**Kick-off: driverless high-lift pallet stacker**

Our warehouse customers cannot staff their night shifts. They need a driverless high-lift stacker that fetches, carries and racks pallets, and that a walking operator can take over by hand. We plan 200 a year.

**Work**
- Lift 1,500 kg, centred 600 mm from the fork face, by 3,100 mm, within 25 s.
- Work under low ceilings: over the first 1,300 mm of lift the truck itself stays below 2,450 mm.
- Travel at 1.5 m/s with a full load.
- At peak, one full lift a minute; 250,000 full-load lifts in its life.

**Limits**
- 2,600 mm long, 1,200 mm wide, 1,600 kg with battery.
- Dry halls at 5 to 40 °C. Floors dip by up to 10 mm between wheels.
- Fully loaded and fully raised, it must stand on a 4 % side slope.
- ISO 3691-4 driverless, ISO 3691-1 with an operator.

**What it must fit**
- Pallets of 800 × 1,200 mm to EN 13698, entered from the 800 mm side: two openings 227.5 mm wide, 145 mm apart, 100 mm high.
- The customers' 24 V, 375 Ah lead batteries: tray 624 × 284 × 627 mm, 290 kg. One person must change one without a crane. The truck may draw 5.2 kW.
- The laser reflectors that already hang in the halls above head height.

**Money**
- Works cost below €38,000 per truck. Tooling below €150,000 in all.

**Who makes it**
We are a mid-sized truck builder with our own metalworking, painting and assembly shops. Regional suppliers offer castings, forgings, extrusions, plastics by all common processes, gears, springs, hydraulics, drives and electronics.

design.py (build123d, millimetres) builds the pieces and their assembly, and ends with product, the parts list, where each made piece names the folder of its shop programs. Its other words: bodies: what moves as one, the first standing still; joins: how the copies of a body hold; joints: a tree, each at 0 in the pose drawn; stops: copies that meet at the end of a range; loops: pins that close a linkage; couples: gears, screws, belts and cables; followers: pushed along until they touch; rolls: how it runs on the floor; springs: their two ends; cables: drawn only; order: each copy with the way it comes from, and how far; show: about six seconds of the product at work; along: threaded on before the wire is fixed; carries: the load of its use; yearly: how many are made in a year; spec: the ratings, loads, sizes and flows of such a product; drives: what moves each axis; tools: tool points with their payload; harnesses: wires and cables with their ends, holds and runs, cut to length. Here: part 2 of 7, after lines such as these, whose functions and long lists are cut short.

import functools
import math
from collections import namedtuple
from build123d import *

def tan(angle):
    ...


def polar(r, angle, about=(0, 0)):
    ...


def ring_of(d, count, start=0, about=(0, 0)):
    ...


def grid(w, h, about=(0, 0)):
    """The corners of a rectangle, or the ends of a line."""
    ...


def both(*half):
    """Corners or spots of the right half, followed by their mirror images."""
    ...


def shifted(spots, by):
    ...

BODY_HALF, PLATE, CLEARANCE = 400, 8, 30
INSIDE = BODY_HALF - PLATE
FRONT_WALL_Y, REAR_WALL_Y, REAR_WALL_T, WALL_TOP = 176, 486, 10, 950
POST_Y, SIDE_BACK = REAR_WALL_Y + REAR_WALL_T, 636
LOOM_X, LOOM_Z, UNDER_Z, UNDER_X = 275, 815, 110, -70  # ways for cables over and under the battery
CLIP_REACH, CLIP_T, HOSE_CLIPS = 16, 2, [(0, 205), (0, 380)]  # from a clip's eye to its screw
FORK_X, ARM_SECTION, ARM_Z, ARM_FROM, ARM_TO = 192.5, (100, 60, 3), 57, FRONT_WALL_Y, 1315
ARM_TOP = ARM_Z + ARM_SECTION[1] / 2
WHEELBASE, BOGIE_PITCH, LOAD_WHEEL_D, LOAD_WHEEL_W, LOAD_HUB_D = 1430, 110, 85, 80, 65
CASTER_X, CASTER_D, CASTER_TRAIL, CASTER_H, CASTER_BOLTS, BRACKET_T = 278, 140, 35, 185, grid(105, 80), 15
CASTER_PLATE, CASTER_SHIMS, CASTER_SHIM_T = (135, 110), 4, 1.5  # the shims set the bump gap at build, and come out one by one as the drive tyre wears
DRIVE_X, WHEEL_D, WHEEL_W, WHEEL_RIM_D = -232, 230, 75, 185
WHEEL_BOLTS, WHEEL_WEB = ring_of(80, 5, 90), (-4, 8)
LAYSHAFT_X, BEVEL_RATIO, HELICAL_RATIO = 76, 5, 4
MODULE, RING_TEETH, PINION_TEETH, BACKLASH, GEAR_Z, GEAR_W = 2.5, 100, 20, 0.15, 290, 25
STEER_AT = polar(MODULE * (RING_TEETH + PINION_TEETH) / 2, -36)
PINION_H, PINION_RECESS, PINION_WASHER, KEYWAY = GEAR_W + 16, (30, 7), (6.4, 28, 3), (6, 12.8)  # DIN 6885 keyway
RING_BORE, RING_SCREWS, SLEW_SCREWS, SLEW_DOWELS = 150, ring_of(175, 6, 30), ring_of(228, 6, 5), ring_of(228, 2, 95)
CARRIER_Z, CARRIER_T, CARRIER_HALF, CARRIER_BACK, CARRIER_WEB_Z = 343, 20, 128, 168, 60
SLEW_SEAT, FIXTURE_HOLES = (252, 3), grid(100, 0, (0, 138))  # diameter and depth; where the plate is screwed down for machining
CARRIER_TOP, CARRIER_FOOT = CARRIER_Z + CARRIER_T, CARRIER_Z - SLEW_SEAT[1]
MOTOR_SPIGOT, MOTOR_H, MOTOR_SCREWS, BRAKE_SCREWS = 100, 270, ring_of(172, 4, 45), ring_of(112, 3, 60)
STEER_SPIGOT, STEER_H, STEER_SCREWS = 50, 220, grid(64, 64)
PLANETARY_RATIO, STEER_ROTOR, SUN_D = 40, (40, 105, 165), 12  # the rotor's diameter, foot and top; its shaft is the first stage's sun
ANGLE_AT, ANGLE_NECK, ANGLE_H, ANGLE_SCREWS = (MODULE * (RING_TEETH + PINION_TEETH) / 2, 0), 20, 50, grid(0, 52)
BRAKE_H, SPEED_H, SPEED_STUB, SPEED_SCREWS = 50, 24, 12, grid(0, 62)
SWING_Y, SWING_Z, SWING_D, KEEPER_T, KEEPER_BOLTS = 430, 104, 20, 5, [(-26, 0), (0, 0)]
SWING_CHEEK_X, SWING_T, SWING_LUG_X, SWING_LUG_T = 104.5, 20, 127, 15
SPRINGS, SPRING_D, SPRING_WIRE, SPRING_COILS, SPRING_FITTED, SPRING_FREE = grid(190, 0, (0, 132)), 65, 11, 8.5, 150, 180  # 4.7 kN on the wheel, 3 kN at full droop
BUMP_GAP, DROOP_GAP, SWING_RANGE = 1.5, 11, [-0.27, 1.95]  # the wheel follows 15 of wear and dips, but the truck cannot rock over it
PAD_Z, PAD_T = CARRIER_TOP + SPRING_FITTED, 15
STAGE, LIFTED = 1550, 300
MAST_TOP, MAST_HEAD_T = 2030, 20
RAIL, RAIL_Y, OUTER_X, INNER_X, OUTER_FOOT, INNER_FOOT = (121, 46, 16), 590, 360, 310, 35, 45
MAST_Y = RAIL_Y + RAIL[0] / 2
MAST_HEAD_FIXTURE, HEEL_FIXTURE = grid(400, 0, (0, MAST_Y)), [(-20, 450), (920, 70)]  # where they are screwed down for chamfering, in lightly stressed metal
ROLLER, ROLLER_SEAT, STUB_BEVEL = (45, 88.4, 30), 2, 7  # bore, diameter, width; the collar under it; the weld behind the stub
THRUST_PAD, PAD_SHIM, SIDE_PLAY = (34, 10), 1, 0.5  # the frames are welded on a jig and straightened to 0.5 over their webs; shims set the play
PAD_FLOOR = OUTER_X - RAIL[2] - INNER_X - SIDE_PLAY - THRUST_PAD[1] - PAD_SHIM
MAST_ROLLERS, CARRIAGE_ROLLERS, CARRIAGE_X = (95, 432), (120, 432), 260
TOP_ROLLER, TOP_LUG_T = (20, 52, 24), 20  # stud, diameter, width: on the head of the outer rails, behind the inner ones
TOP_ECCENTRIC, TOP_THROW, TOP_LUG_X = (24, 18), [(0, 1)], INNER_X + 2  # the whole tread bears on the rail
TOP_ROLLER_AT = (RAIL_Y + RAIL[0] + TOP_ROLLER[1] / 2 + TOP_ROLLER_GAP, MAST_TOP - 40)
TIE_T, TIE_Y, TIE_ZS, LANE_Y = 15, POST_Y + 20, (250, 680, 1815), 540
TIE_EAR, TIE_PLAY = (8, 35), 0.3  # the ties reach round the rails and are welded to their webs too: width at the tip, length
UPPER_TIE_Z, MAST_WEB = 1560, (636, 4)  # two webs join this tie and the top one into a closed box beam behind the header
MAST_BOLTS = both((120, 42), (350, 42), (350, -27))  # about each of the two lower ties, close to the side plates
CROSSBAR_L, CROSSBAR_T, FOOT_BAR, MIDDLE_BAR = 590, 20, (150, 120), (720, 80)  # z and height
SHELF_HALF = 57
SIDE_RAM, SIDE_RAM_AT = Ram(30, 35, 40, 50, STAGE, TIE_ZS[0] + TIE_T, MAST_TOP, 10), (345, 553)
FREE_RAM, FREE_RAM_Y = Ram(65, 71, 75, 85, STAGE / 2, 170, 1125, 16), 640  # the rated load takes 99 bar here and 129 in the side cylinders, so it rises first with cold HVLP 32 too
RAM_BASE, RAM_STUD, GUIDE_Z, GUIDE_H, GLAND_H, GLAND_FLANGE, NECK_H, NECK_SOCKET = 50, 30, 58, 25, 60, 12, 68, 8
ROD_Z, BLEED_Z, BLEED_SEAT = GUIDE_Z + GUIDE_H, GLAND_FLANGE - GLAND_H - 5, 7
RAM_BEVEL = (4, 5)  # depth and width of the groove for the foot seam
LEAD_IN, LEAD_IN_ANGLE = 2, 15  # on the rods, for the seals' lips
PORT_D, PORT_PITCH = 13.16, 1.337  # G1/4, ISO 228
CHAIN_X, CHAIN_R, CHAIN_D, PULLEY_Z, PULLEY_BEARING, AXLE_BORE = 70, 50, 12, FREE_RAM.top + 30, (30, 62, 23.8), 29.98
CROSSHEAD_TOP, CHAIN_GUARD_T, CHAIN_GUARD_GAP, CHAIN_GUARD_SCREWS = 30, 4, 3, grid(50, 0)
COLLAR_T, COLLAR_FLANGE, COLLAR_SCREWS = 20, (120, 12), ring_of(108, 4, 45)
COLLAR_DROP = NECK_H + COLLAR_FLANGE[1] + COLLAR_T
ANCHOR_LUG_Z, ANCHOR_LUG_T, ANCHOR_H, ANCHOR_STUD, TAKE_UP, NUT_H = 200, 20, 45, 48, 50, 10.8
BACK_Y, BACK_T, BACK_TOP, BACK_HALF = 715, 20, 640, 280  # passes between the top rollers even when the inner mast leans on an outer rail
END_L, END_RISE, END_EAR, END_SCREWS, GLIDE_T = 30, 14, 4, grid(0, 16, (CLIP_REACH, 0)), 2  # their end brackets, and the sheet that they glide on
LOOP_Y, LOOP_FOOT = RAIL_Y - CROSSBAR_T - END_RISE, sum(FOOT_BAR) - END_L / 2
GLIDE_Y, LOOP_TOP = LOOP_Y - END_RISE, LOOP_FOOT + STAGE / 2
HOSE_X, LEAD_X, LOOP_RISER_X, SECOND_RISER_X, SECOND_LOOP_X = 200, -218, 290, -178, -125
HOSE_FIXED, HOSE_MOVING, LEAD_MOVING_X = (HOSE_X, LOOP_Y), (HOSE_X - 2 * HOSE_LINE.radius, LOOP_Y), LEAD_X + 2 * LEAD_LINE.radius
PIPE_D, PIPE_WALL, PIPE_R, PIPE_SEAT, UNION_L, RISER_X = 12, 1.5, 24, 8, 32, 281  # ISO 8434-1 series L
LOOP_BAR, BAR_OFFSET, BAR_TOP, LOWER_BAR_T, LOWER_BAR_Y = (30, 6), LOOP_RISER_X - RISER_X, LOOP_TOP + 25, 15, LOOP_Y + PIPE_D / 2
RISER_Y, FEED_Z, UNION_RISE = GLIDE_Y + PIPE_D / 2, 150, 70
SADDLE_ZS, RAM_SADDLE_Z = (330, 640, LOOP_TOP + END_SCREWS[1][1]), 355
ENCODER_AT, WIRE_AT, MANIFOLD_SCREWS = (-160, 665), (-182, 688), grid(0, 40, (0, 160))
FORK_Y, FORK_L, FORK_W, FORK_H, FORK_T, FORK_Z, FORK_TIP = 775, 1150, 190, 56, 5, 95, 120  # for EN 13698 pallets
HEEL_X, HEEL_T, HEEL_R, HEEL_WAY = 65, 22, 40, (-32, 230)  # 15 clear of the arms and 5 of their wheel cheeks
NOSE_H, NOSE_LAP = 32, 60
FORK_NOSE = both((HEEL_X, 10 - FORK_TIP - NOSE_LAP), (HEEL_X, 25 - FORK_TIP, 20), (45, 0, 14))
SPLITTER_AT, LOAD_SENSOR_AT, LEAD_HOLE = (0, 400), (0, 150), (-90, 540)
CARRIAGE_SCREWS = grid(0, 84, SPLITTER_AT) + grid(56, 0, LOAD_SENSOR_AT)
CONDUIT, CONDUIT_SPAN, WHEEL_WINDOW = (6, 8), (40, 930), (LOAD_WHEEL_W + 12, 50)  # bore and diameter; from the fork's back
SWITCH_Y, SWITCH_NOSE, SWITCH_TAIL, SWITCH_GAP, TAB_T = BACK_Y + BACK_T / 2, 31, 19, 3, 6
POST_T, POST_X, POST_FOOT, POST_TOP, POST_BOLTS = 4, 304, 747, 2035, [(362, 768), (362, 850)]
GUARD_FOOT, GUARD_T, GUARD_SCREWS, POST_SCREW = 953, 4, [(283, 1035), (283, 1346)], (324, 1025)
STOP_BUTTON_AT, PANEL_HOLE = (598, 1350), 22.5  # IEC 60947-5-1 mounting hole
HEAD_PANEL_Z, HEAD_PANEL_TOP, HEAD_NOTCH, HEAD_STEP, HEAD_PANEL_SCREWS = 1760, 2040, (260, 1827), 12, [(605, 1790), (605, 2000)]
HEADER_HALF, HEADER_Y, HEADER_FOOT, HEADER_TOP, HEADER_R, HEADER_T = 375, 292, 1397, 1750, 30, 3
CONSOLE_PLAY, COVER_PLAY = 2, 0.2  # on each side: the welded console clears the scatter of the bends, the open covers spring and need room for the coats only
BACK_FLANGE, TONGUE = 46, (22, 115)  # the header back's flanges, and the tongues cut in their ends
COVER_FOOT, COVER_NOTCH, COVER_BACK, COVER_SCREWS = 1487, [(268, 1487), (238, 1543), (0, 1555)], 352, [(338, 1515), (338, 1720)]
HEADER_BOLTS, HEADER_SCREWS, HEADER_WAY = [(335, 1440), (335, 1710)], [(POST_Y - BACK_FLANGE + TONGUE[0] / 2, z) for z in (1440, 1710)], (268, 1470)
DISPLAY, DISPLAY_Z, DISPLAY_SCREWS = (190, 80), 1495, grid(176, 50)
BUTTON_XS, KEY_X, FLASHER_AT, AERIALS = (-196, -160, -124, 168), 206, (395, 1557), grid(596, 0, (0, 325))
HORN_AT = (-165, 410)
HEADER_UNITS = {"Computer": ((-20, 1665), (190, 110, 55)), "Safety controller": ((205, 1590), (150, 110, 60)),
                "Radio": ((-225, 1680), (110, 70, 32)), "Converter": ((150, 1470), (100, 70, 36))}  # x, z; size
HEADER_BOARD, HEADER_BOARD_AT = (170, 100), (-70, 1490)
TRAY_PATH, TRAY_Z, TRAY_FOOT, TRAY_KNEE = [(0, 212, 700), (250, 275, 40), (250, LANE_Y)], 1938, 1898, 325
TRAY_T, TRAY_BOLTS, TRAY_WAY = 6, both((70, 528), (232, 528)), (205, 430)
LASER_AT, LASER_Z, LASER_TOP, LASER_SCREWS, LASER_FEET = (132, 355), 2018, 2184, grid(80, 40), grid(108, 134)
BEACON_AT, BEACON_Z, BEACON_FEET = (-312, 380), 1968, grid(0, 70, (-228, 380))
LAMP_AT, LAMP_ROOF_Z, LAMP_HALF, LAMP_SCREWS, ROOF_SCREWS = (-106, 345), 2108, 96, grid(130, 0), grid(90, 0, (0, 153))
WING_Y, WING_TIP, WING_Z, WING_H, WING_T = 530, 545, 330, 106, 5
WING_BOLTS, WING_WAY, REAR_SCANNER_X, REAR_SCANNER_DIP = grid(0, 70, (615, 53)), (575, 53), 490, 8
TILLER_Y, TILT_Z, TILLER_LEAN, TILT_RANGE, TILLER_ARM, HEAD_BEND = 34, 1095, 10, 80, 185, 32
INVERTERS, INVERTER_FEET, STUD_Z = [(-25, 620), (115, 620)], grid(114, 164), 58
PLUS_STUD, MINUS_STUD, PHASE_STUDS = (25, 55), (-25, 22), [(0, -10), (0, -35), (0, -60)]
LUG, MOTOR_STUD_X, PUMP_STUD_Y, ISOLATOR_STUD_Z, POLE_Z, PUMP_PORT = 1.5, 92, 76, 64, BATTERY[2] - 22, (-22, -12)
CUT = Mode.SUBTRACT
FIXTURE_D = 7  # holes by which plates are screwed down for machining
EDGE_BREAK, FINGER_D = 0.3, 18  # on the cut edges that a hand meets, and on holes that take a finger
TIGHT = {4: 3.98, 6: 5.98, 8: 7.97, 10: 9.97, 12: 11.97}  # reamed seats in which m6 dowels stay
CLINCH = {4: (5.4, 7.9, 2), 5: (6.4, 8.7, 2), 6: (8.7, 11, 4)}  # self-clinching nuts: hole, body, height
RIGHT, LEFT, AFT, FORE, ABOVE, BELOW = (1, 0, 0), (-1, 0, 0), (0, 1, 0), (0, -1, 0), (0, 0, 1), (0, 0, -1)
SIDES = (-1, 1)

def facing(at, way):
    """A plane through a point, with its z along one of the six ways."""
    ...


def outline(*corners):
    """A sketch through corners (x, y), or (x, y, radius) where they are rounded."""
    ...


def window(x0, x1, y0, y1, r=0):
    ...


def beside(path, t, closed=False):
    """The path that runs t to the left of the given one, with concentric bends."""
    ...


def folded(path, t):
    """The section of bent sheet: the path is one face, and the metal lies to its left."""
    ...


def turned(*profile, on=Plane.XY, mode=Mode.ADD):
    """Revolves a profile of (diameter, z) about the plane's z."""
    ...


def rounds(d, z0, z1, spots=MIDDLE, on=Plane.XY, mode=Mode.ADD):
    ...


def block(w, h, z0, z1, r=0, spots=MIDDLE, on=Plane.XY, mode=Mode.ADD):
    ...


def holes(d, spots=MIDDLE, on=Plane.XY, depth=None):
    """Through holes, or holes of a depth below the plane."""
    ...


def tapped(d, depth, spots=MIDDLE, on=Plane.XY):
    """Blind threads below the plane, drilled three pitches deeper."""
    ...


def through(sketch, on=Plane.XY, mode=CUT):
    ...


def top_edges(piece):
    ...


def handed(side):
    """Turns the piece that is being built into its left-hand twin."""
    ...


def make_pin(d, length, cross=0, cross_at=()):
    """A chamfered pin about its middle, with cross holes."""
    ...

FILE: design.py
def make_caster_shim():
    with BuildPart() as shim:
        block(*CASTER_PLATE, 0, CASTER_SHIM_T, 12)
        holes(11, CASTER_BOLTS)
    return shim.part


def make_caster_fork():
    axle = CASTER_D / 2 - CASTER_H
    with BuildPart() as fork:
        extrude(Plane.YZ * outline((-40, -18.1), (-40, -40), (CASTER_TRAIL - 14, axle - 20, 12), (CASTER_TRAIL + 24, axle - 20, 18), (45, -18.1)), 36, both=True)
        block(56, 300, -200, -29.9, mode=CUT)
        holes(24.1, depth=31)
        rounds(20, -40, 40, [(CASTER_TRAIL, axle)], Plane.YZ)
    return fork.part


# ---------------------------------------------------------------- drive unit on its sprung carrier
def make_carrier_plate(stock=0):
    """Its top, the slewing bearing's seat and all bores are machined after welding; stock: the thickness of the blank."""
    x, y = STEER_AT
    d, depth = SLEW_SEAT
    with BuildPart() as plate:
        plan = outline((-CARRIER_HALF, CARRIER_BACK), (-CARRIER_HALF, y - 42, 110), (x + 52, y - 42, 10), (x + 52, 25, 25), (CARRIER_HALF, 70, 25), (CARRIER_HALF, CARRIER_BACK))
        extrude(Plane.XY.offset(-depth) * plan, stock or depth + CARRIER_T)
        if not stock:
            holes(d, depth=depth)
        through(Pos(*ANGLE_AT) * window(-ANGLE_NECK / 2 - 1, 60, -ANGLE_NECK / 2 - 0.5, ANGLE_NECK / 2 + 0.5, ANGLE_NECK / 2))  # the angle encoder slides into mesh
        holes(MOTOR_SPIGOT)
        holes(STEER_SPIGOT, [STEER_AT])
        holes(11, SLEW_SCREWS)
        holes(TIGHT[10], SLEW_DOWELS)  # bored in one set-up with the seats of both motors
        holes(8, MOTOR_SCREWS)
        holes(6, shifted(STEER_SCREWS, STEER_AT))
        holes(4, shifted(ANGLE_SCREWS, ANGLE_AT))
        holes(12, SPRINGS)
        holes(FIXTURE_D, FIXTURE_HOLES)
    return plate.part


def make_carrier_cheek():
    with BuildPart() as cheek:
        extrude(outline((108, SWING_Z - 52, 40), (SWING_Y + 32, SWING_Z - 32, 28), (SWING_Y + 32, SWING_Z + 32, 28), (CARRIER_BACK, SWING_Z + 32, 12),
                        (CARRIER_BACK, CARRIER_FOOT), (84, CARRIER_FOOT), (84, CARRIER_Z - 20), (108, CARRIER_Z - 50)), SWING_T)
        holes(SWING_D + 5, [(SWING_Y, SWING_Z)])
    return cheek.part


def make_bush(bore, d, length, flange, lip):
    """A flanged bronze bush, 0.04 tight in its seat."""
    with BuildPart() as bush:
        turned((bore, -lip), (flange, -lip), (flange, 0), (d + 0.04, 0), (d + 0.04, length - 0.5), (d - 0.6, length), (bore, length))
    return bush.part


def make_swing_pin():
    end = SWING_LUG_X + SWING_LUG_T
    with BuildPart() as pin:
        add(make_pin(SWING_D - 0.06, 2 * end))
        tapped(8, 16, on=Plane.XY.offset(end))  # for its keeper, and to draw it out
    return pin.part


def make_pin_keeper():
    with BuildPart() as keeper:
        extrude(window(KEEPER_BOLTS[0][0] - 11, 14, -14, 14, 8), KEEPER_T)
        holes(9, KEEPER_BOLTS)
    return keeper.part


def make_stop_post():
    """Stands inside a spring: its shoulder ends the upward travel, the washer on its neck the droop."""
    shoulder, top = SPRING_FITTED - BUMP_GAP, SPRING_FITTED + PAD_T + DROOP_GAP
    with BuildPart() as post:
        turned((0, -19), (9.4, -19), (12, -17.7), (12, -4), (9.4, -4), (9.4, 0), (34, 0), (34, shoulder), (18, shoulder), (18, top), (0, top))
        tapped(10, 22, on=Plane.XY.offset(top))
        holes(8.5, [(0, 40)], Plane.XZ)  # for a tommy bar
    return post.part


def gear_outline(teeth):
    """Involute teeth of 20 degrees, one of them on +x."""
    pitch = MODULE * teeth / 2
    base, root, tip = pitch * math.cos(math.radians(20)), pitch - 1.25 * MODULE, pitch + MODULE
    involute = lambda r: math.tan(math.acos(base / r)) - math.acos(base / r)
    half = lambda r: math.degrees((math.pi * MODULE / 2 - BACKLASH) / (2 * pitch) + involute(pitch) - involute(max(r, base)))
    low = max(base, root)
    with BuildSketch() as sketch:
        with BuildLine():
            for k in range(teeth):
                at = 360 * k / teeth
                for side in SIDES:
                    ThreePointArc(*[polar(r, at + side * half(r)) for r in (low, (low + tip) / 2, tip)])
                    if low > root:
                        Line(polar(root, at + side * half(root)), polar(low, at + side * half(low)))
                Line(polar(tip, at - half(tip)), polar(tip, at + half(tip)))
                Line(polar(root, at + half(root)), polar(root, at + 360 / teeth - half(root)))
        make_face()
    return sketch.sketch


def make_ring_gear():
    with BuildPart() as gear:
        extrude(gear_outline(RING_TEETH), GEAR_W)
        holes(RING_BORE)
        holes(9, RING_SCREWS)
    return gear.part


def make_steering_pinion():
    """An end washer in its recess draws it against the shaft's shoulder; the set screw bears on the key."""
    with BuildPart() as pinion:
        extrude(gear_outline(PINION_TEETH), GEAR_W)
        rounds(40, GEAR_W, PINION_H)
        holes(20)
        rounds(PINION_RECESS[0], 0, PINION_RECESS[1], mode=CUT)
        through(window(0, KEYWAY[1], -KEYWAY[0] / 2, KEYWAY[0] / 2))
        holes(5, on=facing((20, 0, GEAR_W + 8), RIGHT), depth=10)
    return pinion.part


def make_wheel_hub():
    side, (inner, outer) = WHEEL_W / 2, WHEEL_WEB
    with BuildPart() as hub:
        turned((50, inner), (150, inner), (165, -side), (WHEEL_RIM_D - 2, -side), (WHEEL_RIM_D, 1 - side), (WHEEL_RIM_D, side - 1), (WHEEL_RIM_D - 2, side), (165, side), (150, outer), (52, outer), (50, outer - 1))
        holes(13.5, WHEEL_BOLTS)
    return hub.part


# Gearbox, motors, brake and slewing bearing are bought: their teeth, balls and windings are drawn as plain rounds
AXLE_PLANE, PINION_SEAT = facing((0, 0, WHEEL_D / 2), RIGHT), facing((0, 0, GEAR_Z + PINION_RECESS[1] - CARRIER_TOP), BELOW)
SHAFT_END = PINION_SEAT.offset(-0.5)


def make_gearbox_case():
    with BuildPart() as case:
        rounds(200, 238, GEAR_Z)
        rounds(138, 238, GEAR_Z - 5, [(LAYSHAFT_X, 0)])
        rounds(RING_BORE - 0.03, GEAR_Z, GEAR_Z + GEAR_W + 8)  # centres the ring gear and the slewing bearing
        rounds(148, 45, 114, on=AXLE_PLANE)
        rounds(72, 24, 45, on=AXLE_PLANE)
        extrude(Plane.XY.offset(WHEEL_D / 2) * window(46, 113, -52, 52, 14), 125)
        rounds(126, 246, 268, [(LAYSHAFT_X, 0)], mode=CUT)  # oil rooms and bearing bores
        rounds(34.1, 246, CARRIER_Z, mode=CUT)
        rounds(132, 51, 92, on=AXLE_PLANE, mode=CUT)
        rounds(45.1, 24, 106, on=AXLE_PLANE, mode=CUT)
        rounds(25.1, 170, 278, [(LAYSHAFT_X, 0)], mode=CUT)
        holes(8, RING_SCREWS, Plane.XY.offset(GEAR_Z), 18)
    return case.part


def make_gearbox_output():
    with BuildPart() as shaft:
        turned((0, -3), (49.95, -3), (49.95, WHEEL_WEB[1]), (108, WHEEL_WEB[1]), (108, 23.8), (45, 23.8), (45, 51.2), (124, 51.2), (124, 58), (104, 63), (45, 63), (45, 105), (0, 105))
        holes(12, WHEEL_BOLTS, Plane.XY.offset(24), 20)
    return shaft.part


def make_gearbox_layshaft():
    with BuildPart() as shaft:
        turned((0, 160), (20, 160), (26, 172), (25, 173), (25, 246.2), (120, 246.2), (120, 267.8), (25, 267.8), (25, 277), (0, 277))
    return shaft.part


def make_gearbox_input():
    with BuildPart() as pinion:
        turned((0, 246.2), (30, 246.2), (30, 269), (34, 269), (34, 305), (20, 305), (20, 275), (0, 275))  # DIN 5480 spline, drawn plain
    return pinion.part


def make_slewing_inner():
    with BuildPart() as ring:
        turned((RING_BORE, 0), (200, 0), (200, 10), (208, 14), (200, 18), (200, 25), (RING_BORE, 25))
        holes(9, RING_SCREWS)
        holes(15, RING_SCREWS, Plane.XY.offset(25), 9)
    return ring.part


def make_slewing_outer():
    with BuildPart() as ring:
        turned((200.2, 3), (250, 3), (250, 28), (200.2, 28), (200.2, 18), (208.2, 14), (200.2, 10))
        holes(10, SLEW_SCREWS)
        holes(10.02, SLEW_DOWELS)
    return ring.part


MOTOR_STUDS = [(0, INVERTERS[0][1] + z - CARRIER_TOP) for _, z in PHASE_STUDS]


def studs(spots, on):
    """M8 terminals: a collar up to the plane, and the stud over it."""
    rounds(16, -8, 0, spots, on)
    rounds(8, 0, 15, spots, on)


def make_traction_motor():
    with BuildPart() as motor:
        turned((26, -8), (MOTOR_SPIGOT - 0.05, -8), (MOTOR_SPIGOT - 0.05, 0), (192, 0), (192, 12), (150, 12), (150, 40), (144, 40), (144, 230), (150, 230), (150, MOTOR_H, 6),
               (20.1, MOTOR_H), (20.1, 235), (86, 235), (86, 30), (25.1, 30), (25.1, 0))
        block(36, 84, 68, 84, 4, [MOTOR_STUDS[1]], Plane.YZ)
        studs(MOTOR_STUDS, Plane.YZ.offset(MOTOR_STUD_X))
        block(20, 22, 68, 90, 3, [(0, 150)], Plane.YZ)  # socket of the sensor bearing
        holes(9, MOTOR_SCREWS)
        holes(6, BRAKE_SCREWS, Plane.XY.offset(MOTOR_H), 14)
    return motor.part


def make_traction_rotor():
    with BuildPart() as rotor:
        turned((0, -86), (20, -86), (20, -58), (25, -58), (25, 30.2), (85, 30.2), (85, 234.8), (20, 234.8), (20, MOTOR_H + 22), (0, MOTOR_H + 22))
        rounds(SPEED_STUB, MOTOR_H, MOTOR_H + BRAKE_H + SPEED_H - 6)
    return rotor.part


def make_brake_body():
    with BuildPart() as brake:
        turned((98, 0), (130, 0), (130, BRAKE_H, 4), (44, BRAKE_H), (44, 14), (98, 14))
        holes(6.6, BRAKE_SCREWS)
        holes(4, SPEED_SCREWS, Plane.XY.offset(BRAKE_H), 10)
    return brake.part


def make_brake_disc():
    with BuildPart() as disc:
        turned((20, 0.3), (95, 0.3), (95, 13.7), (38, 13.7), (38, 22), (20, 22))
    return disc.part


def make_speed_encoder():
    with BuildPart() as encoder:
        turned((SPEED_STUB + 2, 0), (74, 0), (74, SPEED_H, 2), (0, SPEED_H), (0, SPEED_H - 4), (30.2, SPEED_H - 4), (30.2, 3), (SPEED_STUB + 2, 3))
        holes(4.5, SPEED_SCREWS)
    return encoder.part


def make_angle_encoder():
    with BuildPart() as encoder:
        block(30, 64, 0, 4, 6)
        turned((0, -CARRIER_T), (ANGLE_NECK, -CARRIER_T), (ANGLE_NECK, 0), (40, 0), (40, ANGLE_H, 3), (0, ANGLE_H))
        turned((0, -CARRIER_T), (12.1, -CARRIER_T), (12.1, 10), (24.2, 10), (24.2, 20), (0, 20), mode=CUT)
        holes(4.5, ANGLE_SCREWS)
    return encoder.part


def make_measuring_pinion():
    foot = GEAR_Z + 8 - CARRIER_TOP
    with BuildPart() as pinion:
        extrude(Plane.XY.offset(foot) * gear_outline(PINION_TEETH), 12)
        turned((0, foot), (12, foot), (12, 10.1), (24, 10.1), (24, 19.9), (0, 19.9))
    return pinion.part


def make_steering_motor():
    d, foot, top = STEER_ROTOR
    with BuildPart() as motor:
        block(80, 80, 0, 10, 8)
        turned((25.1, -12), (STEER_SPIGOT - 0.05, -12), (STEER_SPIGOT - 0.05, 0), (76, 0), (76, 85), (80, 85), (80, STEER_H, 8), (0, STEER_H), (0, 40), (60, 40), (60, 20), (25.1, 20))
        block(24, 24, STEER_H, STEER_H + 14, 3, grid(36, 0))
        rounds(d + 1, foot, top, mode=CUT)  # the stator's bore, and the rotor's bearings
        rounds(SUN_D + 0.1, 40, top + 16, mode=CUT)
        holes(6.6, STEER_SCREWS)
    return motor.part


def make_steering_rotor():
    d, foot, top = STEER_ROTOR
    with BuildPart() as rotor:
        rounds(SUN_D, 40.2, top + 15)  # the two planetary stages between it and the output shaft are left out
        rounds(d, foot + 0.2, top - 0.2)
    return rotor.part


def make_steering_shaft():
    end, shoulder = SHAFT_END.origin.Z, GEAR_Z + PINION_H - CARRIER_TOP
    with BuildPart() as shaft:
        turned((0, end), (19.98, end), (19.98, shoulder), (25, shoulder), (25, 20.1), (58, 20.1), (58, 39.9), (0, 39.9))
        extrude(Plane.XY.offset(end + 2) * window(6, 12.4, -2.99, 2.99), 30)  # its key
        holes(6, on=SHAFT_END, depth=16)  # DIN 332 tapped centre
    return shaft.part


# ---------------------------------------------------------------- mast frames
def make_rail(foot, stubs=()):
    w, h, wall = RAIL
    with BuildPart() as rail:
        extrude(outline(*both((w / 2, 0), (w / 2, h), (w / 2 - wall, h), (w / 2 - wall, wall))), MAST_TOP - foot)
        if stubs:
            holes(ROLLER[0], [(0, z - foot) for z in stubs], Plane.XZ)
    return rail.part


def make_mast_tie(hole, tray=False):
    """Joins the outer rails round the inner mast and the energy chains, and holds the side cylinders."""
    web, tip = OUTER_X + TIE_PLAY, RAIL_Y + TIE_EAR[1]
    with BuildPart() as tie:
        extrude(outline(*both((382, TIE_Y, 12), (382, RAIL_Y, 30), (OUTER_X + TIE_EAR[0], tip), (web, tip), (web, RAIL_Y),
                              (INNER_X + 3, RAIL_Y), (INNER_X + 3, 566), (302, 566), (302, LANE_Y, 6))), TIE_T)
        holes(hole, both(SIDE_RAM_AT))
        if tray:
            holes(8, TRAY_BOLTS)
    return tie.part


def make_mast_flange():
    with BuildPart() as flange:
        extrude(window(-375, 375, -48, 63, 5), TIE_Y - POST_Y)
        holes(16, MAST_BOLTS)
    return flange.part


def make_flat_bar(length, height, t):
    with BuildPart() as bar:
        extrude(window(-length / 2, length / 2, 0, height), t)
    return bar.part


def make_mast_web():
    return make_flat_bar(MAST_WEB[0], TIE_ZS[2] - UPPER_TIE_Z - TIE_T, MAST_WEB[1])


def make_loop_bar(foot, top):
    """Stands on a tie or a crossbar, and carries the forks' lead, the riser pipe or the fixed end of an energy chain."""
    levels = {*SADDLE_ZS, *[LOOP_TOP + z for _, z in END_SCREWS]}
    with BuildPart() as bar:
        add(make_flat_bar(LOOP_BAR[0], top - foot, LOOP_BAR[1]))
        holes(5, [(CLIP_REACH - BAR_OFFSET, z - foot) for z in sorted(levels) if foot < z < top])
    return bar.part


def make_loop_guide():
    """A smooth wall over both ties, flush with the loop bars: the chains' bends never rise above it."""
    between, shoulder = HOSE_X + BAR_OFFSET - LOOP_BAR[0] / 2, TIE_ZS[1] + TIE_T
    with BuildPart() as guide:
        extrude(outline(*both((232, TIE_ZS[0]), (232, shoulder), (between, shoulder), (between, WALL_TOP))), GLIDE_T)
    return guide.part


def make_foot_crossbar():
    with BuildPart() as bar:
        add(make_flat_bar(CROSSBAR_L, FOOT_BAR[1], CROSSBAR_T))
        for x in (HOSE_MOVING[0], LEAD_MOVING_X):
            holes(5, shifted(END_SCREWS, (x, LOOP_FOOT - FOOT_BAR[0])))
    return bar.part


def make_energy_chain(line, lifted=0):
    """Hangs from its fixed end at the origin and bends toward +x; drawn in one piece as it hangs at rest."""
    across, bottom = 2 * line.radius, (lifted - STAGE) / 2 - line.radius - 5
    with BuildPart() as chain:
        with BuildLine():
            FilletPolyline((0, 0, 0), (0, 0, bottom), (across, 0, bottom), (across, 0, lifted - STAGE / 2), radius=line.radius - 0.5)
        with BuildSketch():
            Rectangle(line.outside, line.outside)
            Rectangle(line.inside, line.inside, mode=CUT)
        sweep()
    return chain.part


def make_chain_end(line):
    """The end bracket of an energy chain, with its strain relief: y along the line, the screws toward +x."""
    with BuildPart() as bracket:
        block(line.outside, END_L, 0, END_RISE + line.outside / 2)
        extrude(window(0, CLIP_REACH + 6, -END_L / 2, END_L / 2), END_EAR)
        holes(line.d, [(0, END_RISE)], Plane.XZ)
        holes(5.5, END_SCREWS)
    return bracket.part


def make_sensor_tab():
    with BuildPart() as tab:
        extrude(outline((RAIL_Y + RAIL[0] - SWITCH_Y, -18), (16, -18, 8), (16, 18, 8), (RAIL_Y + RAIL[0] - SWITCH_Y, 18)), TAB_T)
        holes(12.5)
    return tab.part


def make_mast_flag():
    with BuildPart() as flag:
        extrude(window(RAIL_Y + RAIL[0] - SWITCH_Y, 12, -12, 12), TAB_T)
    return flag.part


def make_lower_loop_bar():
    """The forks' lead is tied to its post, the ram's pipe is clamped to its arm."""
    screw, z = HOSE_MOVING[0] + CLIP_REACH - LEAD_MOVING_X, RAM_SADDLE_Z - sum(FOOT_BAR)
    with BuildPart() as bar:
        extrude(outline((-12, 0), (12, 0), (12, z - 14, 12), (screw + 12, z - 14, 5), (screw + 12, z + 14, 5), (-12, z + 14, 12)), LOWER_BAR_T)
        holes(5, [(screw, z)])
    return bar.part


def make_top_roller_lug():
    root = RAIL_Y + RAIL[0] - TOP_ROLLER_AT[0]
    with BuildPart() as lug:
        extrude(outline((root, -60), (30, -26, 20), (30, 30, 20), (root, 36)), TOP_LUG_T)
        holes(TOP_ECCENTRIC[0], TOP_THROW)
    return lug.part


def make_top_roller_stud():
    stud, _, width = TOP_ROLLER
    with BuildPart() as pin:
        turned((0, -41), (stud, -41), (stud, 0), (36, 0), (36, 0.8), (30, 0.8), (30, width + 1), (36, width + 1), (36, width + 1.8), (0, width + 1.8))
        rounds(TOP_ECCENTRIC[0], -TOP_ECCENTRIC[1], 0, TOP_THROW)
        hexagon(10, width - 4, width + 1.8, CUT)
    return pin.part


def make_mast_head():
    with BuildPart() as head:
        extrude(outline(*both((280, RAIL_Y - 15, 20), (315, 524, 12), (376, 524, 12), (376, RAIL_Y + RAIL[0], 8))), MAST_HEAD_T)
        holes(11, both(SIDE_RAM_AT))
        holes(FIXTURE_D, MAST_HEAD_FIXTURE)
    return head.part


def make_ram_shelf(hole):
    with BuildPart() as shelf:
        extrude(outline(*both((SHELF_HALF, RAIL_Y - FREE_RAM_Y), (SHELF_HALF, SHELF_HALF, SHELF_HALF - 4))), TIE_T)
        holes(hole)
    return shelf.part


def make_roller_stub():
    """Pressed through the web and welded from behind, where the seam is ground flush; a worn thrust pad is driven out through its bore."""
    d, back, end = ROLLER[0] + 0.02, -RAIL[2], ROLLER_SEAT + ROLLER[2] - 2
    with BuildPart() as stub:
        turned((13, back), (d - 2 * STUB_BEVEL, back), (d, back + STUB_BEVEL), (d, 0), (54, 0), (54, ROLLER_SEAT), (d, ROLLER_SEAT), (d, end - 1), (d - 1, end),
               (THRUST_PAD[0] + 1, end), (THRUST_PAD[0], end - 0.5), (THRUST_PAD[0], PAD_FLOOR), (13, PAD_FLOOR))
    return stub.part


def make_thrust_pad():
    """Stands proud of its roller, and takes the side force to the web of the rail."""
    return make_pin(THRUST_PAD[0] + 0.08, THRUST_PAD[1])


def make_roller_inner():
    with BuildPart() as ring:
        turned((ROLLER[0], 0), (56, 0), (56, 10), (64, 14), (56, 18), (56, ROLLER[2] - 2), (ROLLER[0], ROLLER[2] - 2))
    return ring.part


def make_roller_outer():
    with BuildPart() as ring:
        turned((56.2, 0.5), (ROLLER[1], 0.5, 2), (ROLLER[1], ROLLER[2], 2), (56.2, ROLLER[2]), (56.2, 18), (64.2, 14), (56.2, 10))
    return ring.part


# ---------------------------------------------------------------- cylinders: two plungers for the mast, one for the free lift
def gland_seat(ram):
    """Height of the neck's top face over the cylinder's foot."""
    return ROD_Z + ram.stroke + GLAND_H - GLAND_FLANGE


def tube_length(ram):
    return gland_seat(ram) - NECK_H + NECK_SOCKET - RAM_BASE


def rod_length(ram):
    return ram.top - ram.foot - ROD_Z


def bleed_port(ram):
    return facing((0, -ram.tube / 2 - 5, BLEED_Z), FORE)


def make_ram_base(ram):
    """The foot seam fills its bevel through the tube's whole wall, on the spigot as a backing; the cap is dressed flush."""
    top, pocket, floor = GUIDE_Z, 1.5 * ram.screw + 5, GUIDE_Z - ram.screw - 4
    with BuildPart() as base:
        turned((PORT_D, -28), (RAM_STUD - 2, -28), (RAM_STUD, -27), (RAM_STUD, -4), (RAM_STUD - 2.5, -4), (RAM_STUD - 2.5, 0), (ram.tube, 0),
               (ram.tube, RAM_BASE - RAM_BEVEL[1]), (ram.tube - 2 * RAM_BEVEL[0], RAM_BASE), (ram.bore - 0.4, RAM_BASE), (ram.bore - 0.4, top - 1), (ram.bore - 2.4, top),
               (ram.bore - 8, top), (ram.bore - 8, top - 2), (pocket, top - 2), (pocket, floor), (11.8, floor), (11.8, -15), (PORT_D, -15))
    return base.part


def make_ring(bore, d, height):
    with BuildPart() as ring:
        rounds(d, 0, height)
        holes(bore)
    return ring.part

def make_ram_neck(ram, collar=False):
    """The port under the gland bleeds the cylinder; a flange bears the chain collar."""
    thread, d, pilot, socket = ram.bore + 5, ram.tube + 10, GLAND_FLANGE - GLAND_H, NECK_SOCKET - NECK_H
    port, foot = bleed_port(ram), -COLLAR_DROP if collar else -NECK_H
    with BuildPart() as neck:
        turned((ram.tube + 0.1, foot), (d - 2, foot), (d, foot + 1), (d, 0), (thread, 0), (thread, -20), (thread + 0.5, -20), (thread + 0.5, -24), (ram.bore + 2, -24), (ram.bore, -27),
               (ram.bore, pilot + 2), (ram.bore + 0.4, pilot), (ram.bore + 0.4, socket), (ram.tube + 0.1, socket))
        holes(2, on=port, depth=d / 2)
        holes(6, on=port, depth=BLEED_SEAT - 1.5)
        turned((0, 0), (5, 0), (5, -BLEED_SEAT), (0, -BLEED_SEAT - 1.5), on=port, mode=CUT)  # the drill's point leaves the bleed screw's seat
        if collar:
            turned((d, foot + COLLAR_T), (COLLAR_FLANGE[0], foot + COLLAR_T), (COLLAR_FLANGE[0], -NECK_H), (d, -NECK_H))
            chamfer(neck.edges().filter_by(GeomType.CIRCLE).group_by(SortBy.RADIUS)[-1] + top_edges(neck), EDGE_BREAK)
            holes(6.6, COLLAR_SCREWS)
    return neck.part


def make_bleed_screw():
    with BuildPart() as screw:
        turned((0, -BLEED_SEAT - 1.2), (1, -BLEED_SEAT - 1.2), (4.5, -BLEED_SEAT - 0.15), (4.5, -5.2), (6, -5.2), (6, 2), (4, 6), (5, 10), (3, 12), (0, 12))
        hexagon(7, 2, 6)
    return screw.part


def make_ram_gland(ram):
    thread, pilot, bore, end = ram.bore + 5, ram.bore - 0.06, ram.rod + 0.1, GLAND_FLANGE - GLAND_H
    with BuildPart() as gland:
        turned((bore, end), (pilot - 2, end), (pilot, end + 2), (pilot, -19), (thread - 2, -19), (thread, -18), (thread, -4), (thread - 2.5, -4), (thread - 2.5, 0),
               (ram.tube + 10, 0), (ram.tube + 10, GLAND_FLANGE - 1), (ram.tube + 8, GLAND_FLANGE), (bore, GLAND_FLANGE))
        turned((ram.bore - 3.2, -40), (ram.bore, -40), (ram.bore, -37.3), (ram.bore - 3.2, -37.3), mode=CUT)  # ISO 3601 groove for a 2 mm O-ring
        rounds(ram.seal, -14, -8, mode=CUT)  # groove for the rod seal
        holes(ram.rod + 8, on=Plane.XY.offset(GLAND_FLANGE), depth=5)  # seat of the wiper
        holes(4.5, grid(ram.tube - 1, 0), Plane.XY.offset(GLAND_FLANGE), 6)  # for a pin spanner
    return gland.part


def make_ram_rod(ram):
    top = rod_length(ram)
    with BuildPart() as rod:
        turned((0, 0), (ram.rod, 0), (ram.rod, top - LEAD_IN), (ram.rod - 2 * LEAD_IN * tan(LEAD_IN_ANGLE), top), (0, top))
        tapped(10, 24, on=Plane.XY.offset(top))
        tapped(ram.screw, ram.screw + 14, on=facing((0, 0, 0), BELOW))
    return rod.part


def make_ram_guide(ram):
    """Guides the plunger's foot and stops it at the gland, where its screw takes the ram's whole thrust; oil passes through its holes."""
    d, bore = ram.bore - 0.6, ram.screw + 0.2
    with BuildPart() as guide:
        turned((bore, 0), (d - 2, 0), (d, 1), (d, GUIDE_H), (bore, GUIDE_H))
        holes(2.5, ring_of(ram.rod + 4, 4))
    return guide.part


def make_cup_seal(running, seat):
    """A U-cup whose lips face the oil; one is drawn into the face that it runs on."""
    middle, way = (running + seat) / 2, math.copysign(1, running - seat)
    with BuildPart() as seal:
        turned((running, 0), (seat, 0), (seat, -5.8), (middle - 0.6 * way, -5.8), (middle, -2.5), (middle + 1.2 * way, -5.8), (running + 0.8 * way, -5.8))
    return seal.part


def make_o_ring(bore, cord):
    with BuildPart() as ring:
        Torus((bore + cord) / 2, cord / 2)
    return ring.part


def make_chain_collar():
    """The chains draw it up against the neck's flange, so that no weld of its own narrows the tube."""
    half = COLLAR_FLANGE[0] / 2 + 1
    with BuildPart() as collar:
        extrude(outline(*both((40, -80, 40), (CHAIN_X + 22, -CHAIN_R - 22, 14), (CHAIN_X + 22, -CHAIN_R + 20, 14), (half, -4, 16), (half, half, 55))), COLLAR_T)
        holes(FREE_RAM.tube + 10.4)
        holes(13.5, both((CHAIN_X, -CHAIN_R)))
        holes(6, COLLAR_SCREWS)
    return collar.part


def make_crosshead():
    with BuildPart() as head:
        block(100, 76, -40, CROSSHEAD_TOP)
        holes(FREE_RAM.rod + 0.2, on=facing((0, 0, -40), BELOW), depth=10)
        holes(AXLE_BORE, on=Plane.YZ)  # 30 M7/m5 clamps the axle; it goes into the warmed crosshead with its cross hole in line for the screw
        holes(11)
        tapped(6, 10, CHAIN_GUARD_SCREWS, Plane.XY.offset(CROSSHEAD_TOP))
    return head.part


def make_chain_guard():
    """Reaches over both pulleys, so close that a slack chain cannot climb their flanges."""
    t, rise = CHAIN_GUARD_T, CHAIN_R + CHAIN_D / 2 + CHAIN_GUARD_GAP - CROSSHEAD_TOP
    with BuildPart() as guard:
        extrude(Plane.XZ * folded(both((CHAIN_X + 20, rise), (48, rise, 1.5 * t), (48, 0, 2.5 * t))[::-1], t), 30, both=True)
        holes(18)
        holes(6.6, CHAIN_GUARD_SCREWS)
    return guard.part


def make_pulley_axle():
    end = CHAIN_X + PULLEY_BEARING[2] / 2
    with BuildPart() as axle:
        add(make_pin(PULLEY_BEARING[0] + 0.01, 2 * end, 11, [0]))
        for way in (ABOVE, BELOW):
            tapped(8, 20, on=facing((0, 0, way[2] * end), way))
    return axle.part


def make_chain_pulley(lips=True):
    seat, width = PULLEY_BEARING[1] - 0.02, PULLEY_BEARING[2]
    tread = 2 * CHAIN_R - CHAIN_D
    with BuildPart() as pulley:
        turned((seat - 6, -15), (tread + 14, -15), (tread + 14, -11), (tread, -11), (tread, 11), (tread + 14, 11), (tread + 14, 15), (seat + 1, 15), (seat, 14), (seat, -width / 2), (seat - 6, -width / 2))
        rims = pulley.edges().filter_by(GeomType.CIRCLE).group_by(SortBy.RADIUS)[-1].sort_by(Axis.Z)
        chamfer(rims if lips else [rims[0], rims[-1]], EDGE_BREAK)
    return pulley.part


def make_chain_anchor(stud):  # its comb is drawn as one slot
    with BuildPart() as anchor:
        block(24, 18, 0, ANCHOR_H, 3)
        rounds(12, -stud, 0)
        block(13, 20, ANCHOR_H - 16, ANCHOR_H, mode=CUT)
        rounds(5, -13, 13, [(0, ANCHOR_H - 8)], Plane.YZ)
    return anchor.part


def make_elbow(pipe=False):
    with BuildPart() as elbow:
        rounds(PORT_D, -11, 0)
        block(19, 19, 0, 26, 3)
        rounds(16, 0, 22, [(0, 16)], Plane.YZ)
        rounds(7, -11, 18, mode=CUT)
        rounds(6, 0, 22, [(0, 16)], Plane.YZ, CUT)
        if pipe:
            rounds(PIPE_D, 22 - PIPE_SEAT, 22, [(0, 16)], Plane.YZ, CUT)
    return elbow.part


def pipe_end(corners, k):
    """The plane on the first (0) or the last (-1) end of a pipe, facing outward."""
    return Plane(corners[k], z_dir=Vector(corners[k]) - Vector(corners[1 + 3 * k]))


def make_pipe(corners):
    with BuildPart() as pipe:
        with BuildLine():
            FilletPolyline(*corners, radius=PIPE_R)
        with BuildSketch(pipe_end(corners, 0)):
            Circle(PIPE_D / 2)
            Circle(PIPE_D / 2 - PIPE_WALL, mode=CUT)
        sweep()
    return pipe.part


def make_hose_union():
    with BuildPart() as union:
        hexagon(19, -PIPE_SEAT, 10)
        rounds(17, 10, UNION_L)
        holes(7)
        holes(PIPE_D, depth=PIPE_SEAT)
    return union.part


def make_pipe_saddle():  # DIN 1596
    r = PIPE_D / 2
    with BuildPart() as saddle:
        rounds(PIPE_D + 2 * CLIP_T, -7, 7, [(0, r)], Plane.XZ)
        split(bisect_by=Plane.XY.offset(r))
        extrude(Plane.XZ * outline((r, 0), (CLIP_REACH + 7, 0), (CLIP_REACH + 7, CLIP_T), (r + CLIP_T, CLIP_T), (r + CLIP_T, r), (r, r)), 7, both=True)
        holes(PIPE_D, [(0, r)], Plane.XZ)
        holes(5.5, [(CLIP_REACH, 0)])
    return saddle.part


def make_manifold():
    with BuildPart() as manifold:
        extrude(window(-28, 28, UNDER_Z - 22, 195, 2), 32)
        rounds(18, -16, 0, [(0, UNDER_Z)])
        rounds(16, -40, 40, [(175, 16)], Plane.YZ)
        rounds(16, -40, 0, [(FEED_Z, 16)], Plane.YZ)
        holes(9, MANIFOLD_SCREWS)
    return manifold.part


# ---------------------------------------------------------------- carriage and forks
def make_carriage_plate():
    with BuildPart() as plate:
        extrude(outline(*both((BACK_HALF, ARM_TOP), (BACK_HALF, BACK_TOP, 40))), BACK_T)
        holes(24, [LEAD_HOLE])
        holes(5, CARRIAGE_SCREWS + shifted(END_SCREWS, (SECOND_LOOP_X, LOOP_FOOT)))
    return plate.part


def make_carriage_cheek():
    top = MAST_TOP - STAGE - 6  # the ram ends the free lift first, so that the chains carry only the load
    with BuildPart() as cheek:
        extrude(outline((-40, ARM_TOP + 2, 15), (BACK_Y - MAST_Y, ARM_TOP + 2), (BACK_Y - MAST_Y, top), (-40, top, 15)), 20)
        holes(ROLLER[0], [(0, z) for z in CARRIAGE_ROLLERS])
    return cheek.part


def make_anchor_lug():
    with BuildPart() as lug:
        extrude(outline(*both((17, -18, 12), (17, BACK_Y - FREE_RAM_Y - CHAIN_R))), ANCHOR_LUG_T)
        holes(13.5)
    return lug.part


def make_wire_lug():
    with BuildPart() as lug:
        extrude(outline(*both((9, -10, 6), (9, BACK_Y - WIRE_AT[1]))), PLATE)
        holes(3.4)
    return lug.part


def make_fork_heel():
    under, low, face, neck = FORK_Z - FORK_T, FORK_Z - FORK_H, BACK_Y + BACK_T - FORK_Y, FORK_L - FORK_TIP
    foot = ARM_TOP - ARM_SECTION[1]
    with BuildPart() as heel:
        extrude(outline((face - BACK_T, foot, 10), (100, foot), (400, low), (800, low), (neck, under - NOSE_H), (neck, under),
                        (HEEL_R + 2, under), (HEEL_R + 2, FORK_Z), (0, FORK_Z, HEEL_R), (0, 480), (face + 12, 600), (face, 600), (face, ARM_TOP), (face - BACK_T, ARM_TOP)), HEEL_T)
        through(window(face - 9, HEEL_WAY[0] + 8, HEEL_WAY[1] - 15, HEEL_WAY[1] + 15, 8))  # for the tip sensor's lead
        holes(FIXTURE_D, HEEL_FIXTURE)
    return heel.part


def make_fork_back():
    with BuildPart() as back:
        extrude(window(-HEEL_X, HEEL_X, ARM_TOP + 2, 480), 12)
        block(30, 36, 0, HEEL_T, 6, both((HEEL_X - 7, ARM_TOP + 2)), mode=CUT)  # for the tip sensor's lead
    return back.part


def make_fork_blade():  # of the cold-forming grade S355MC
    half, neck = FORK_W / 2, FORK_L - FORK_TIP
    with BuildPart() as blade:
        extrude(Plane.XZ * folded(both((half, -FORK_H), (half, 0, FORK_T + 3)), FORK_T), -neck)
        extrude(outline(*both((half - 20, neck), (50, FORK_L, 25))), -FORK_T)
        through(outline((800, -FORK_H), (neck + 1, -FORK_H), (neck + 1, -38)), Plane.YZ)
        block(2 * (half - HEEL_X), 2 * (HEEL_R + 2), -FORK_H, 0, 0, both((half, 0)), mode=CUT)  # the heels' radii rise here
        block(*WHEEL_WINDOW, -FORK_T, 0, 12, grid(0, BOGIE_PITCH, (0, WHEELBASE - FORK_Y)), mode=CUT)  # the load wheels rock up into these
    return blade.part


def make_fork_conduit():
    """Takes the tip sensor's lead along the corner between blade and heel."""
    return make_ring(*CONDUIT, CONDUIT_SPAN[1] - CONDUIT_SPAN[0])


def make_fork_nose():
    """Laps both heels and carries the blade's tip."""
    with BuildPart() as nose:
        extrude(folded(FORK_NOSE, FORK_T), NOSE_H / 2, both=True)
        holes(12.5, on=Plane.XZ)
    return nose.part


# ---------------------------------------------------------------- portal, header and top tray
def make_post(side):
    with BuildPart() as post:
        extrude(Plane.XY.offset(POST_FOOT) * folded([(POST_X, POST_Y), (INSIDE, POST_Y, 10), (INSIDE, SIDE_BACK)], POST_T), POST_TOP - POST_FOOT)
        for x, z in GUARD_SCREWS:  # tabs for the guard
            extrude(Plane.XZ.offset(-POST_Y) * outline((x - 14, z - 16, 8), (POST_X, z - 16), (POST_X, z + 16), (x - 14, z + 16, 8)), -POST_T)
        holes(CLINCH[6][0], GUARD_SCREWS, Plane.XZ)
        holes(13.5, POST_BOLTS, Plane.XZ)
        holes(5.5, [POST_SCREW], Plane.XZ)
        holes(9, HEADER_BOLTS, Plane.XZ)
        holes(4, HEAD_PANEL_SCREWS, Plane.YZ)
        holes(PANEL_HOLE, [STOP_BUTTON_AT], Plane.YZ)
        handed(side)
    return post.part


def make_mast_guard():
    with BuildPart() as guard:
        extrude(window(-POST_X - 12, POST_X + 12, GUARD_FOOT, HEADER_FOOT - 3, 8), GUARD_T)
        holes(9, both(*GUARD_SCREWS))
    return guard.part


def wrap(half, front, back, r):
    """A path round the front of something, from its left side to its right."""
    return [(-half, back), (-half, front, r), (half, front, r), (half, back)]


def make_head_panel():
    out = 2 + COVER_PLAY
    with BuildPart() as panel:
        extrude(Plane.XY.offset(HEAD_PANEL_Z) * folded(wrap(INSIDE + out, POST_Y - out, SIDE_BACK, 12), 2), HEAD_PANEL_TOP - HEAD_PANEL_Z)
        through(window(-HEAD_NOTCH[0], HEAD_NOTCH[0], HEAD_NOTCH[1], HEAD_PANEL_TOP + 20, 6), Plane.XZ)
        through(window(-HEAD_NOTCH[0], HEAD_NOTCH[0], HEAD_PANEL_Z - 20, HEAD_PANEL_Z + HEAD_STEP, 3), Plane.XZ)
        holes(4.8, HEAD_PANEL_SCREWS, Plane.YZ)
    return panel.part


def board_holes(size, about=(0, 0)):
    return grid(size[0] - 10, size[1] - 10, about)


def unit_feet(size, about=(0, 0)):
    return grid(size[0] - 12, size[1] - 12, about)


HEADER_FEET = [spot for at, size in HEADER_UNITS.values() for spot in unit_feet(size, at)]


def make_header_back():
    """The console bears only on four nuts, which stand proud on tongues that spring."""
    foot, top, slit = HEADER_FOOT + 8, HEADER_TOP - 8, POST_Y - BACK_FLANGE + TONGUE[0]
    with BuildPart() as back:
        extrude(Plane.XY.offset(foot) * folded(wrap(HEADER_HALF - HEADER_T - CONSOLE_PLAY, POST_Y, POST_Y - BACK_FLANGE, 6)[::-1], HEADER_T), top - foot)
        for z in (foot, top):
            through(window(slit, slit + 4, z - TONGUE[1], z + TONGUE[1], 1.5), Plane.YZ)
        holes(9, both(*HEADER_BOLTS), Plane.XZ)
        holes(44, both(HEADER_WAY), Plane.XZ)
        holes(CLINCH[4][0], HEADER_FEET, Plane.XZ)
        holes(3, board_holes(HEADER_BOARD, HEADER_BOARD_AT), Plane.XZ)
        holes(CLINCH[5][0], HEADER_SCREWS, Plane.YZ)
    return back.part


def make_console():
    with BuildPart() as console:
        extrude(Plane.XY.offset(HEADER_FOOT) * folded(wrap(HEADER_HALF, HEADER_Y, POST_Y, HEADER_R), HEADER_T), HEADER_TOP - HEADER_FOOT)
        through(window(-325, 325, 1570, HEADER_TOP - 20, 12), Plane.XZ)  # service opening behind the cover
        through(window(-81, 81, DISPLAY_Z - 33, DISPLAY_Z + 33, 3), Plane.XZ)
        holes(4.5, [(x, z + DISPLAY_Z) for x, z in DISPLAY_SCREWS], Plane.XZ)
        holes(PANEL_HOLE, [(x, DISPLAY_Z) for x in (*BUTTON_XS, KEY_X)], Plane.XZ)
        holes(CLINCH[5][0], COVER_SCREWS, Plane.YZ)
        holes(5.5, HEADER_SCREWS, Plane.YZ)
        holes(12.5, [FLASHER_AT], Plane.YZ)
    return console.part


def make_header_plate(roof):
    with BuildPart() as plate:
        extrude(outline(*beside(wrap(HEADER_HALF, HEADER_Y, POST_Y, HEADER_R), HEADER_T + 0.1)), HEADER_T)
        if roof:
            holes(12.5, AERIALS)
            holes(32, [TRAY_WAY])
        else:
            block(6, 70, 0, HEADER_T, 2.5, [(x, 420) for x in range(-120, 121, 20)], mode=CUT)  # vents
            holes(PANEL_HOLE, [HORN_AT])
    return plate.part


def make_header_cover():
    (low, high, crown), out = COVER_NOTCH, 2 + COVER_PLAY
    with BuildPart() as cover:
        extrude(Plane.XY.offset(COVER_FOOT) * folded(wrap(HEADER_HALF + out, HEADER_Y - out, COVER_BACK, HEADER_R + out), 2), HEADER_TOP - COVER_FOOT)
        with BuildSketch(Plane.XZ):
            with BuildLine():
                Polyline(*both(high, low, (low[0], low[1] - 5)))
                ThreePointArc(*both(high, crown))
            make_face()
        extrude(amount=-POST_Y, mode=CUT)
        holes(5.5, COVER_SCREWS, Plane.YZ)
    return cover.part


TRAY_ROUND = [(-x, *rest) for x, *rest in TRAY_PATH[:0:-1]] + TRAY_PATH
TRAY_SEAT = TIE_ZS[2] + TIE_T
TRAY_RAMP = Plane((0, POST_Y, TRAY_SEAT), x_dir=RIGHT, z_dir=(0, TRAY_FOOT - TRAY_SEAT, POST_Y - TRAY_KNEE))
RAMP_WAY = (TRAY_WAY[0], (TRAY_WAY[1] - POST_Y) / TRAY_RAMP.y_dir.Y)
LAMP_WAY, BEACON_WAY = (LAMP_AT[0], 460), facing((-TRAY_PATH[-1][0], BEACON_AT[1], TRAY_Z - 32), LEFT)


def make_tray_band():
    with BuildPart() as band:
        extrude(Plane.XY.offset(TRAY_SEAT) * folded(TRAY_ROUND, 3), TRAY_Z - TRAY_T - TRAY_SEAT)
        through(outline((0, TRAY_SEAT), (POST_Y, TRAY_SEAT), (TRAY_KNEE, TRAY_FOOT), (0, TRAY_FOOT)), Plane.YZ)
        holes(20, on=BEACON_WAY, depth=3)  # for the beacon's lead
    return band.part


def make_tray_floor():
    with BuildPart() as floor:
        extrude(Plane.YZ * folded([(200, TRAY_FOOT), (TRAY_KNEE, TRAY_FOOT, 4), (POST_Y, TRAY_SEAT, 7), (LANE_Y, TRAY_SEAT)], 3), 300, both=True)
        through(outline(*beside(TRAY_ROUND, 3.1)), mode=Mode.INTERSECT)
        holes(9, TRAY_BOLTS)
        holes(32, [RAMP_WAY], TRAY_RAMP.offset(4), 5)
    return floor.part


def make_tray_top():
    with BuildPart() as top:
        extrude(outline(*both(*TRAY_PATH[:2], (TRAY_PATH[2][0], POST_Y))), TRAY_T)
        holes(6, BEACON_FEET + [(LASER_AT[0] + x, LASER_AT[1] + y) for x, y in LASER_FEET] + [(LAMP_AT[0] + x, LAMP_AT[1] + y) for x, y in LAMP_SCREWS])
        holes(50, [LASER_AT])
        holes(20, [LAMP_WAY])
    return top.part


def make_laser_bracket():
    height = LASER_Z - TRAY_Z - 3
    with BuildPart() as bracket:
        extrude(Plane.YZ * folded(both((78, 0), (44, 0, 6), (44, height, 3))[::-1], 3), 62, both=True)
        holes(6.6, LASER_SCREWS + LASER_FEET)
        holes(50)
    return bracket.part


def make_beacon_bracket():
    rise = BEACON_Z - TRAY_Z - 3
    with BuildPart() as bracket:
        extrude(Plane.XZ * folded([(-64, rise), (62, rise, 3), (62, 0, 6), (98, 0)], 3), 55, both=True)
        holes(12.5)
        holes(6.6, [(x - BEACON_AT[0], y - BEACON_AT[1]) for x, y in BEACON_FEET])
    return bracket.part


def make_lamp_frame():
    height = LAMP_ROOF_Z - TRAY_Z - 6
    with BuildPart() as frame:
        extrude(Plane.XZ * folded(wrap(LAMP_HALF, 0, height, 6), 3), 65, both=True)
        for y, z in grid(56, 58, (0, 80)):
            through(window(y - 22, y + 22, z - 23, z + 23, 6), Plane.YZ)
        holes(6.6, LAMP_SCREWS)
        holes(3, ROOF_SCREWS, Plane.YZ)
    return frame.part


def make_lamp_roof():
    height = LAMP_ROOF_Z - TRAY_Z
    with BuildPart() as roof:
        extrude(Plane.XZ * folded(wrap(LAMP_HALF + 2, height, height - 26, 4)[::-1], 2), 68, both=True)
        extrude(Plane.YZ * folded([(-60, height), (-78, height, 4), (-92, height - 16)], 2), LAMP_HALF - 6, both=True)  # peak
        holes(3.6, ROOF_SCREWS, Plane.YZ)
    return roof.part


def make_scanner_wing():
    with BuildPart() as wing:
        extrude(folded([(BODY_HALF, SIDE_BACK - 4), (BODY_HALF, WING_Y, 10), (WING_TIP, WING_Y, 10), (WING_TIP, WING_Y + 30)], WING_T), WING_H / 2, both=True)
        holes(9, [(y, z - WING_H / 2) for y, z in WING_BOLTS], Plane.YZ)
        holes(24, [(WING_WAY[0], 0)], Plane.YZ)
        holes(4, grid(72, 0, (REAR_SCANNER_X, 0)), Plane.XZ)
    return wing.part


# ---------------------------------------------------------------- tiller
ARM = Pos(0, TILLER_Y, TILT_Z) * Rot(TILLER_LEAN, 0, 0)  # z along the arm
HEAD_ON_ARM = Pos(0, 0, TILLER_ARM) * Rot(HEAD_BEND + 90, 0, 0)  # y along the head, z out of its underside
HEAD = ARM * HEAD_ON_ARM
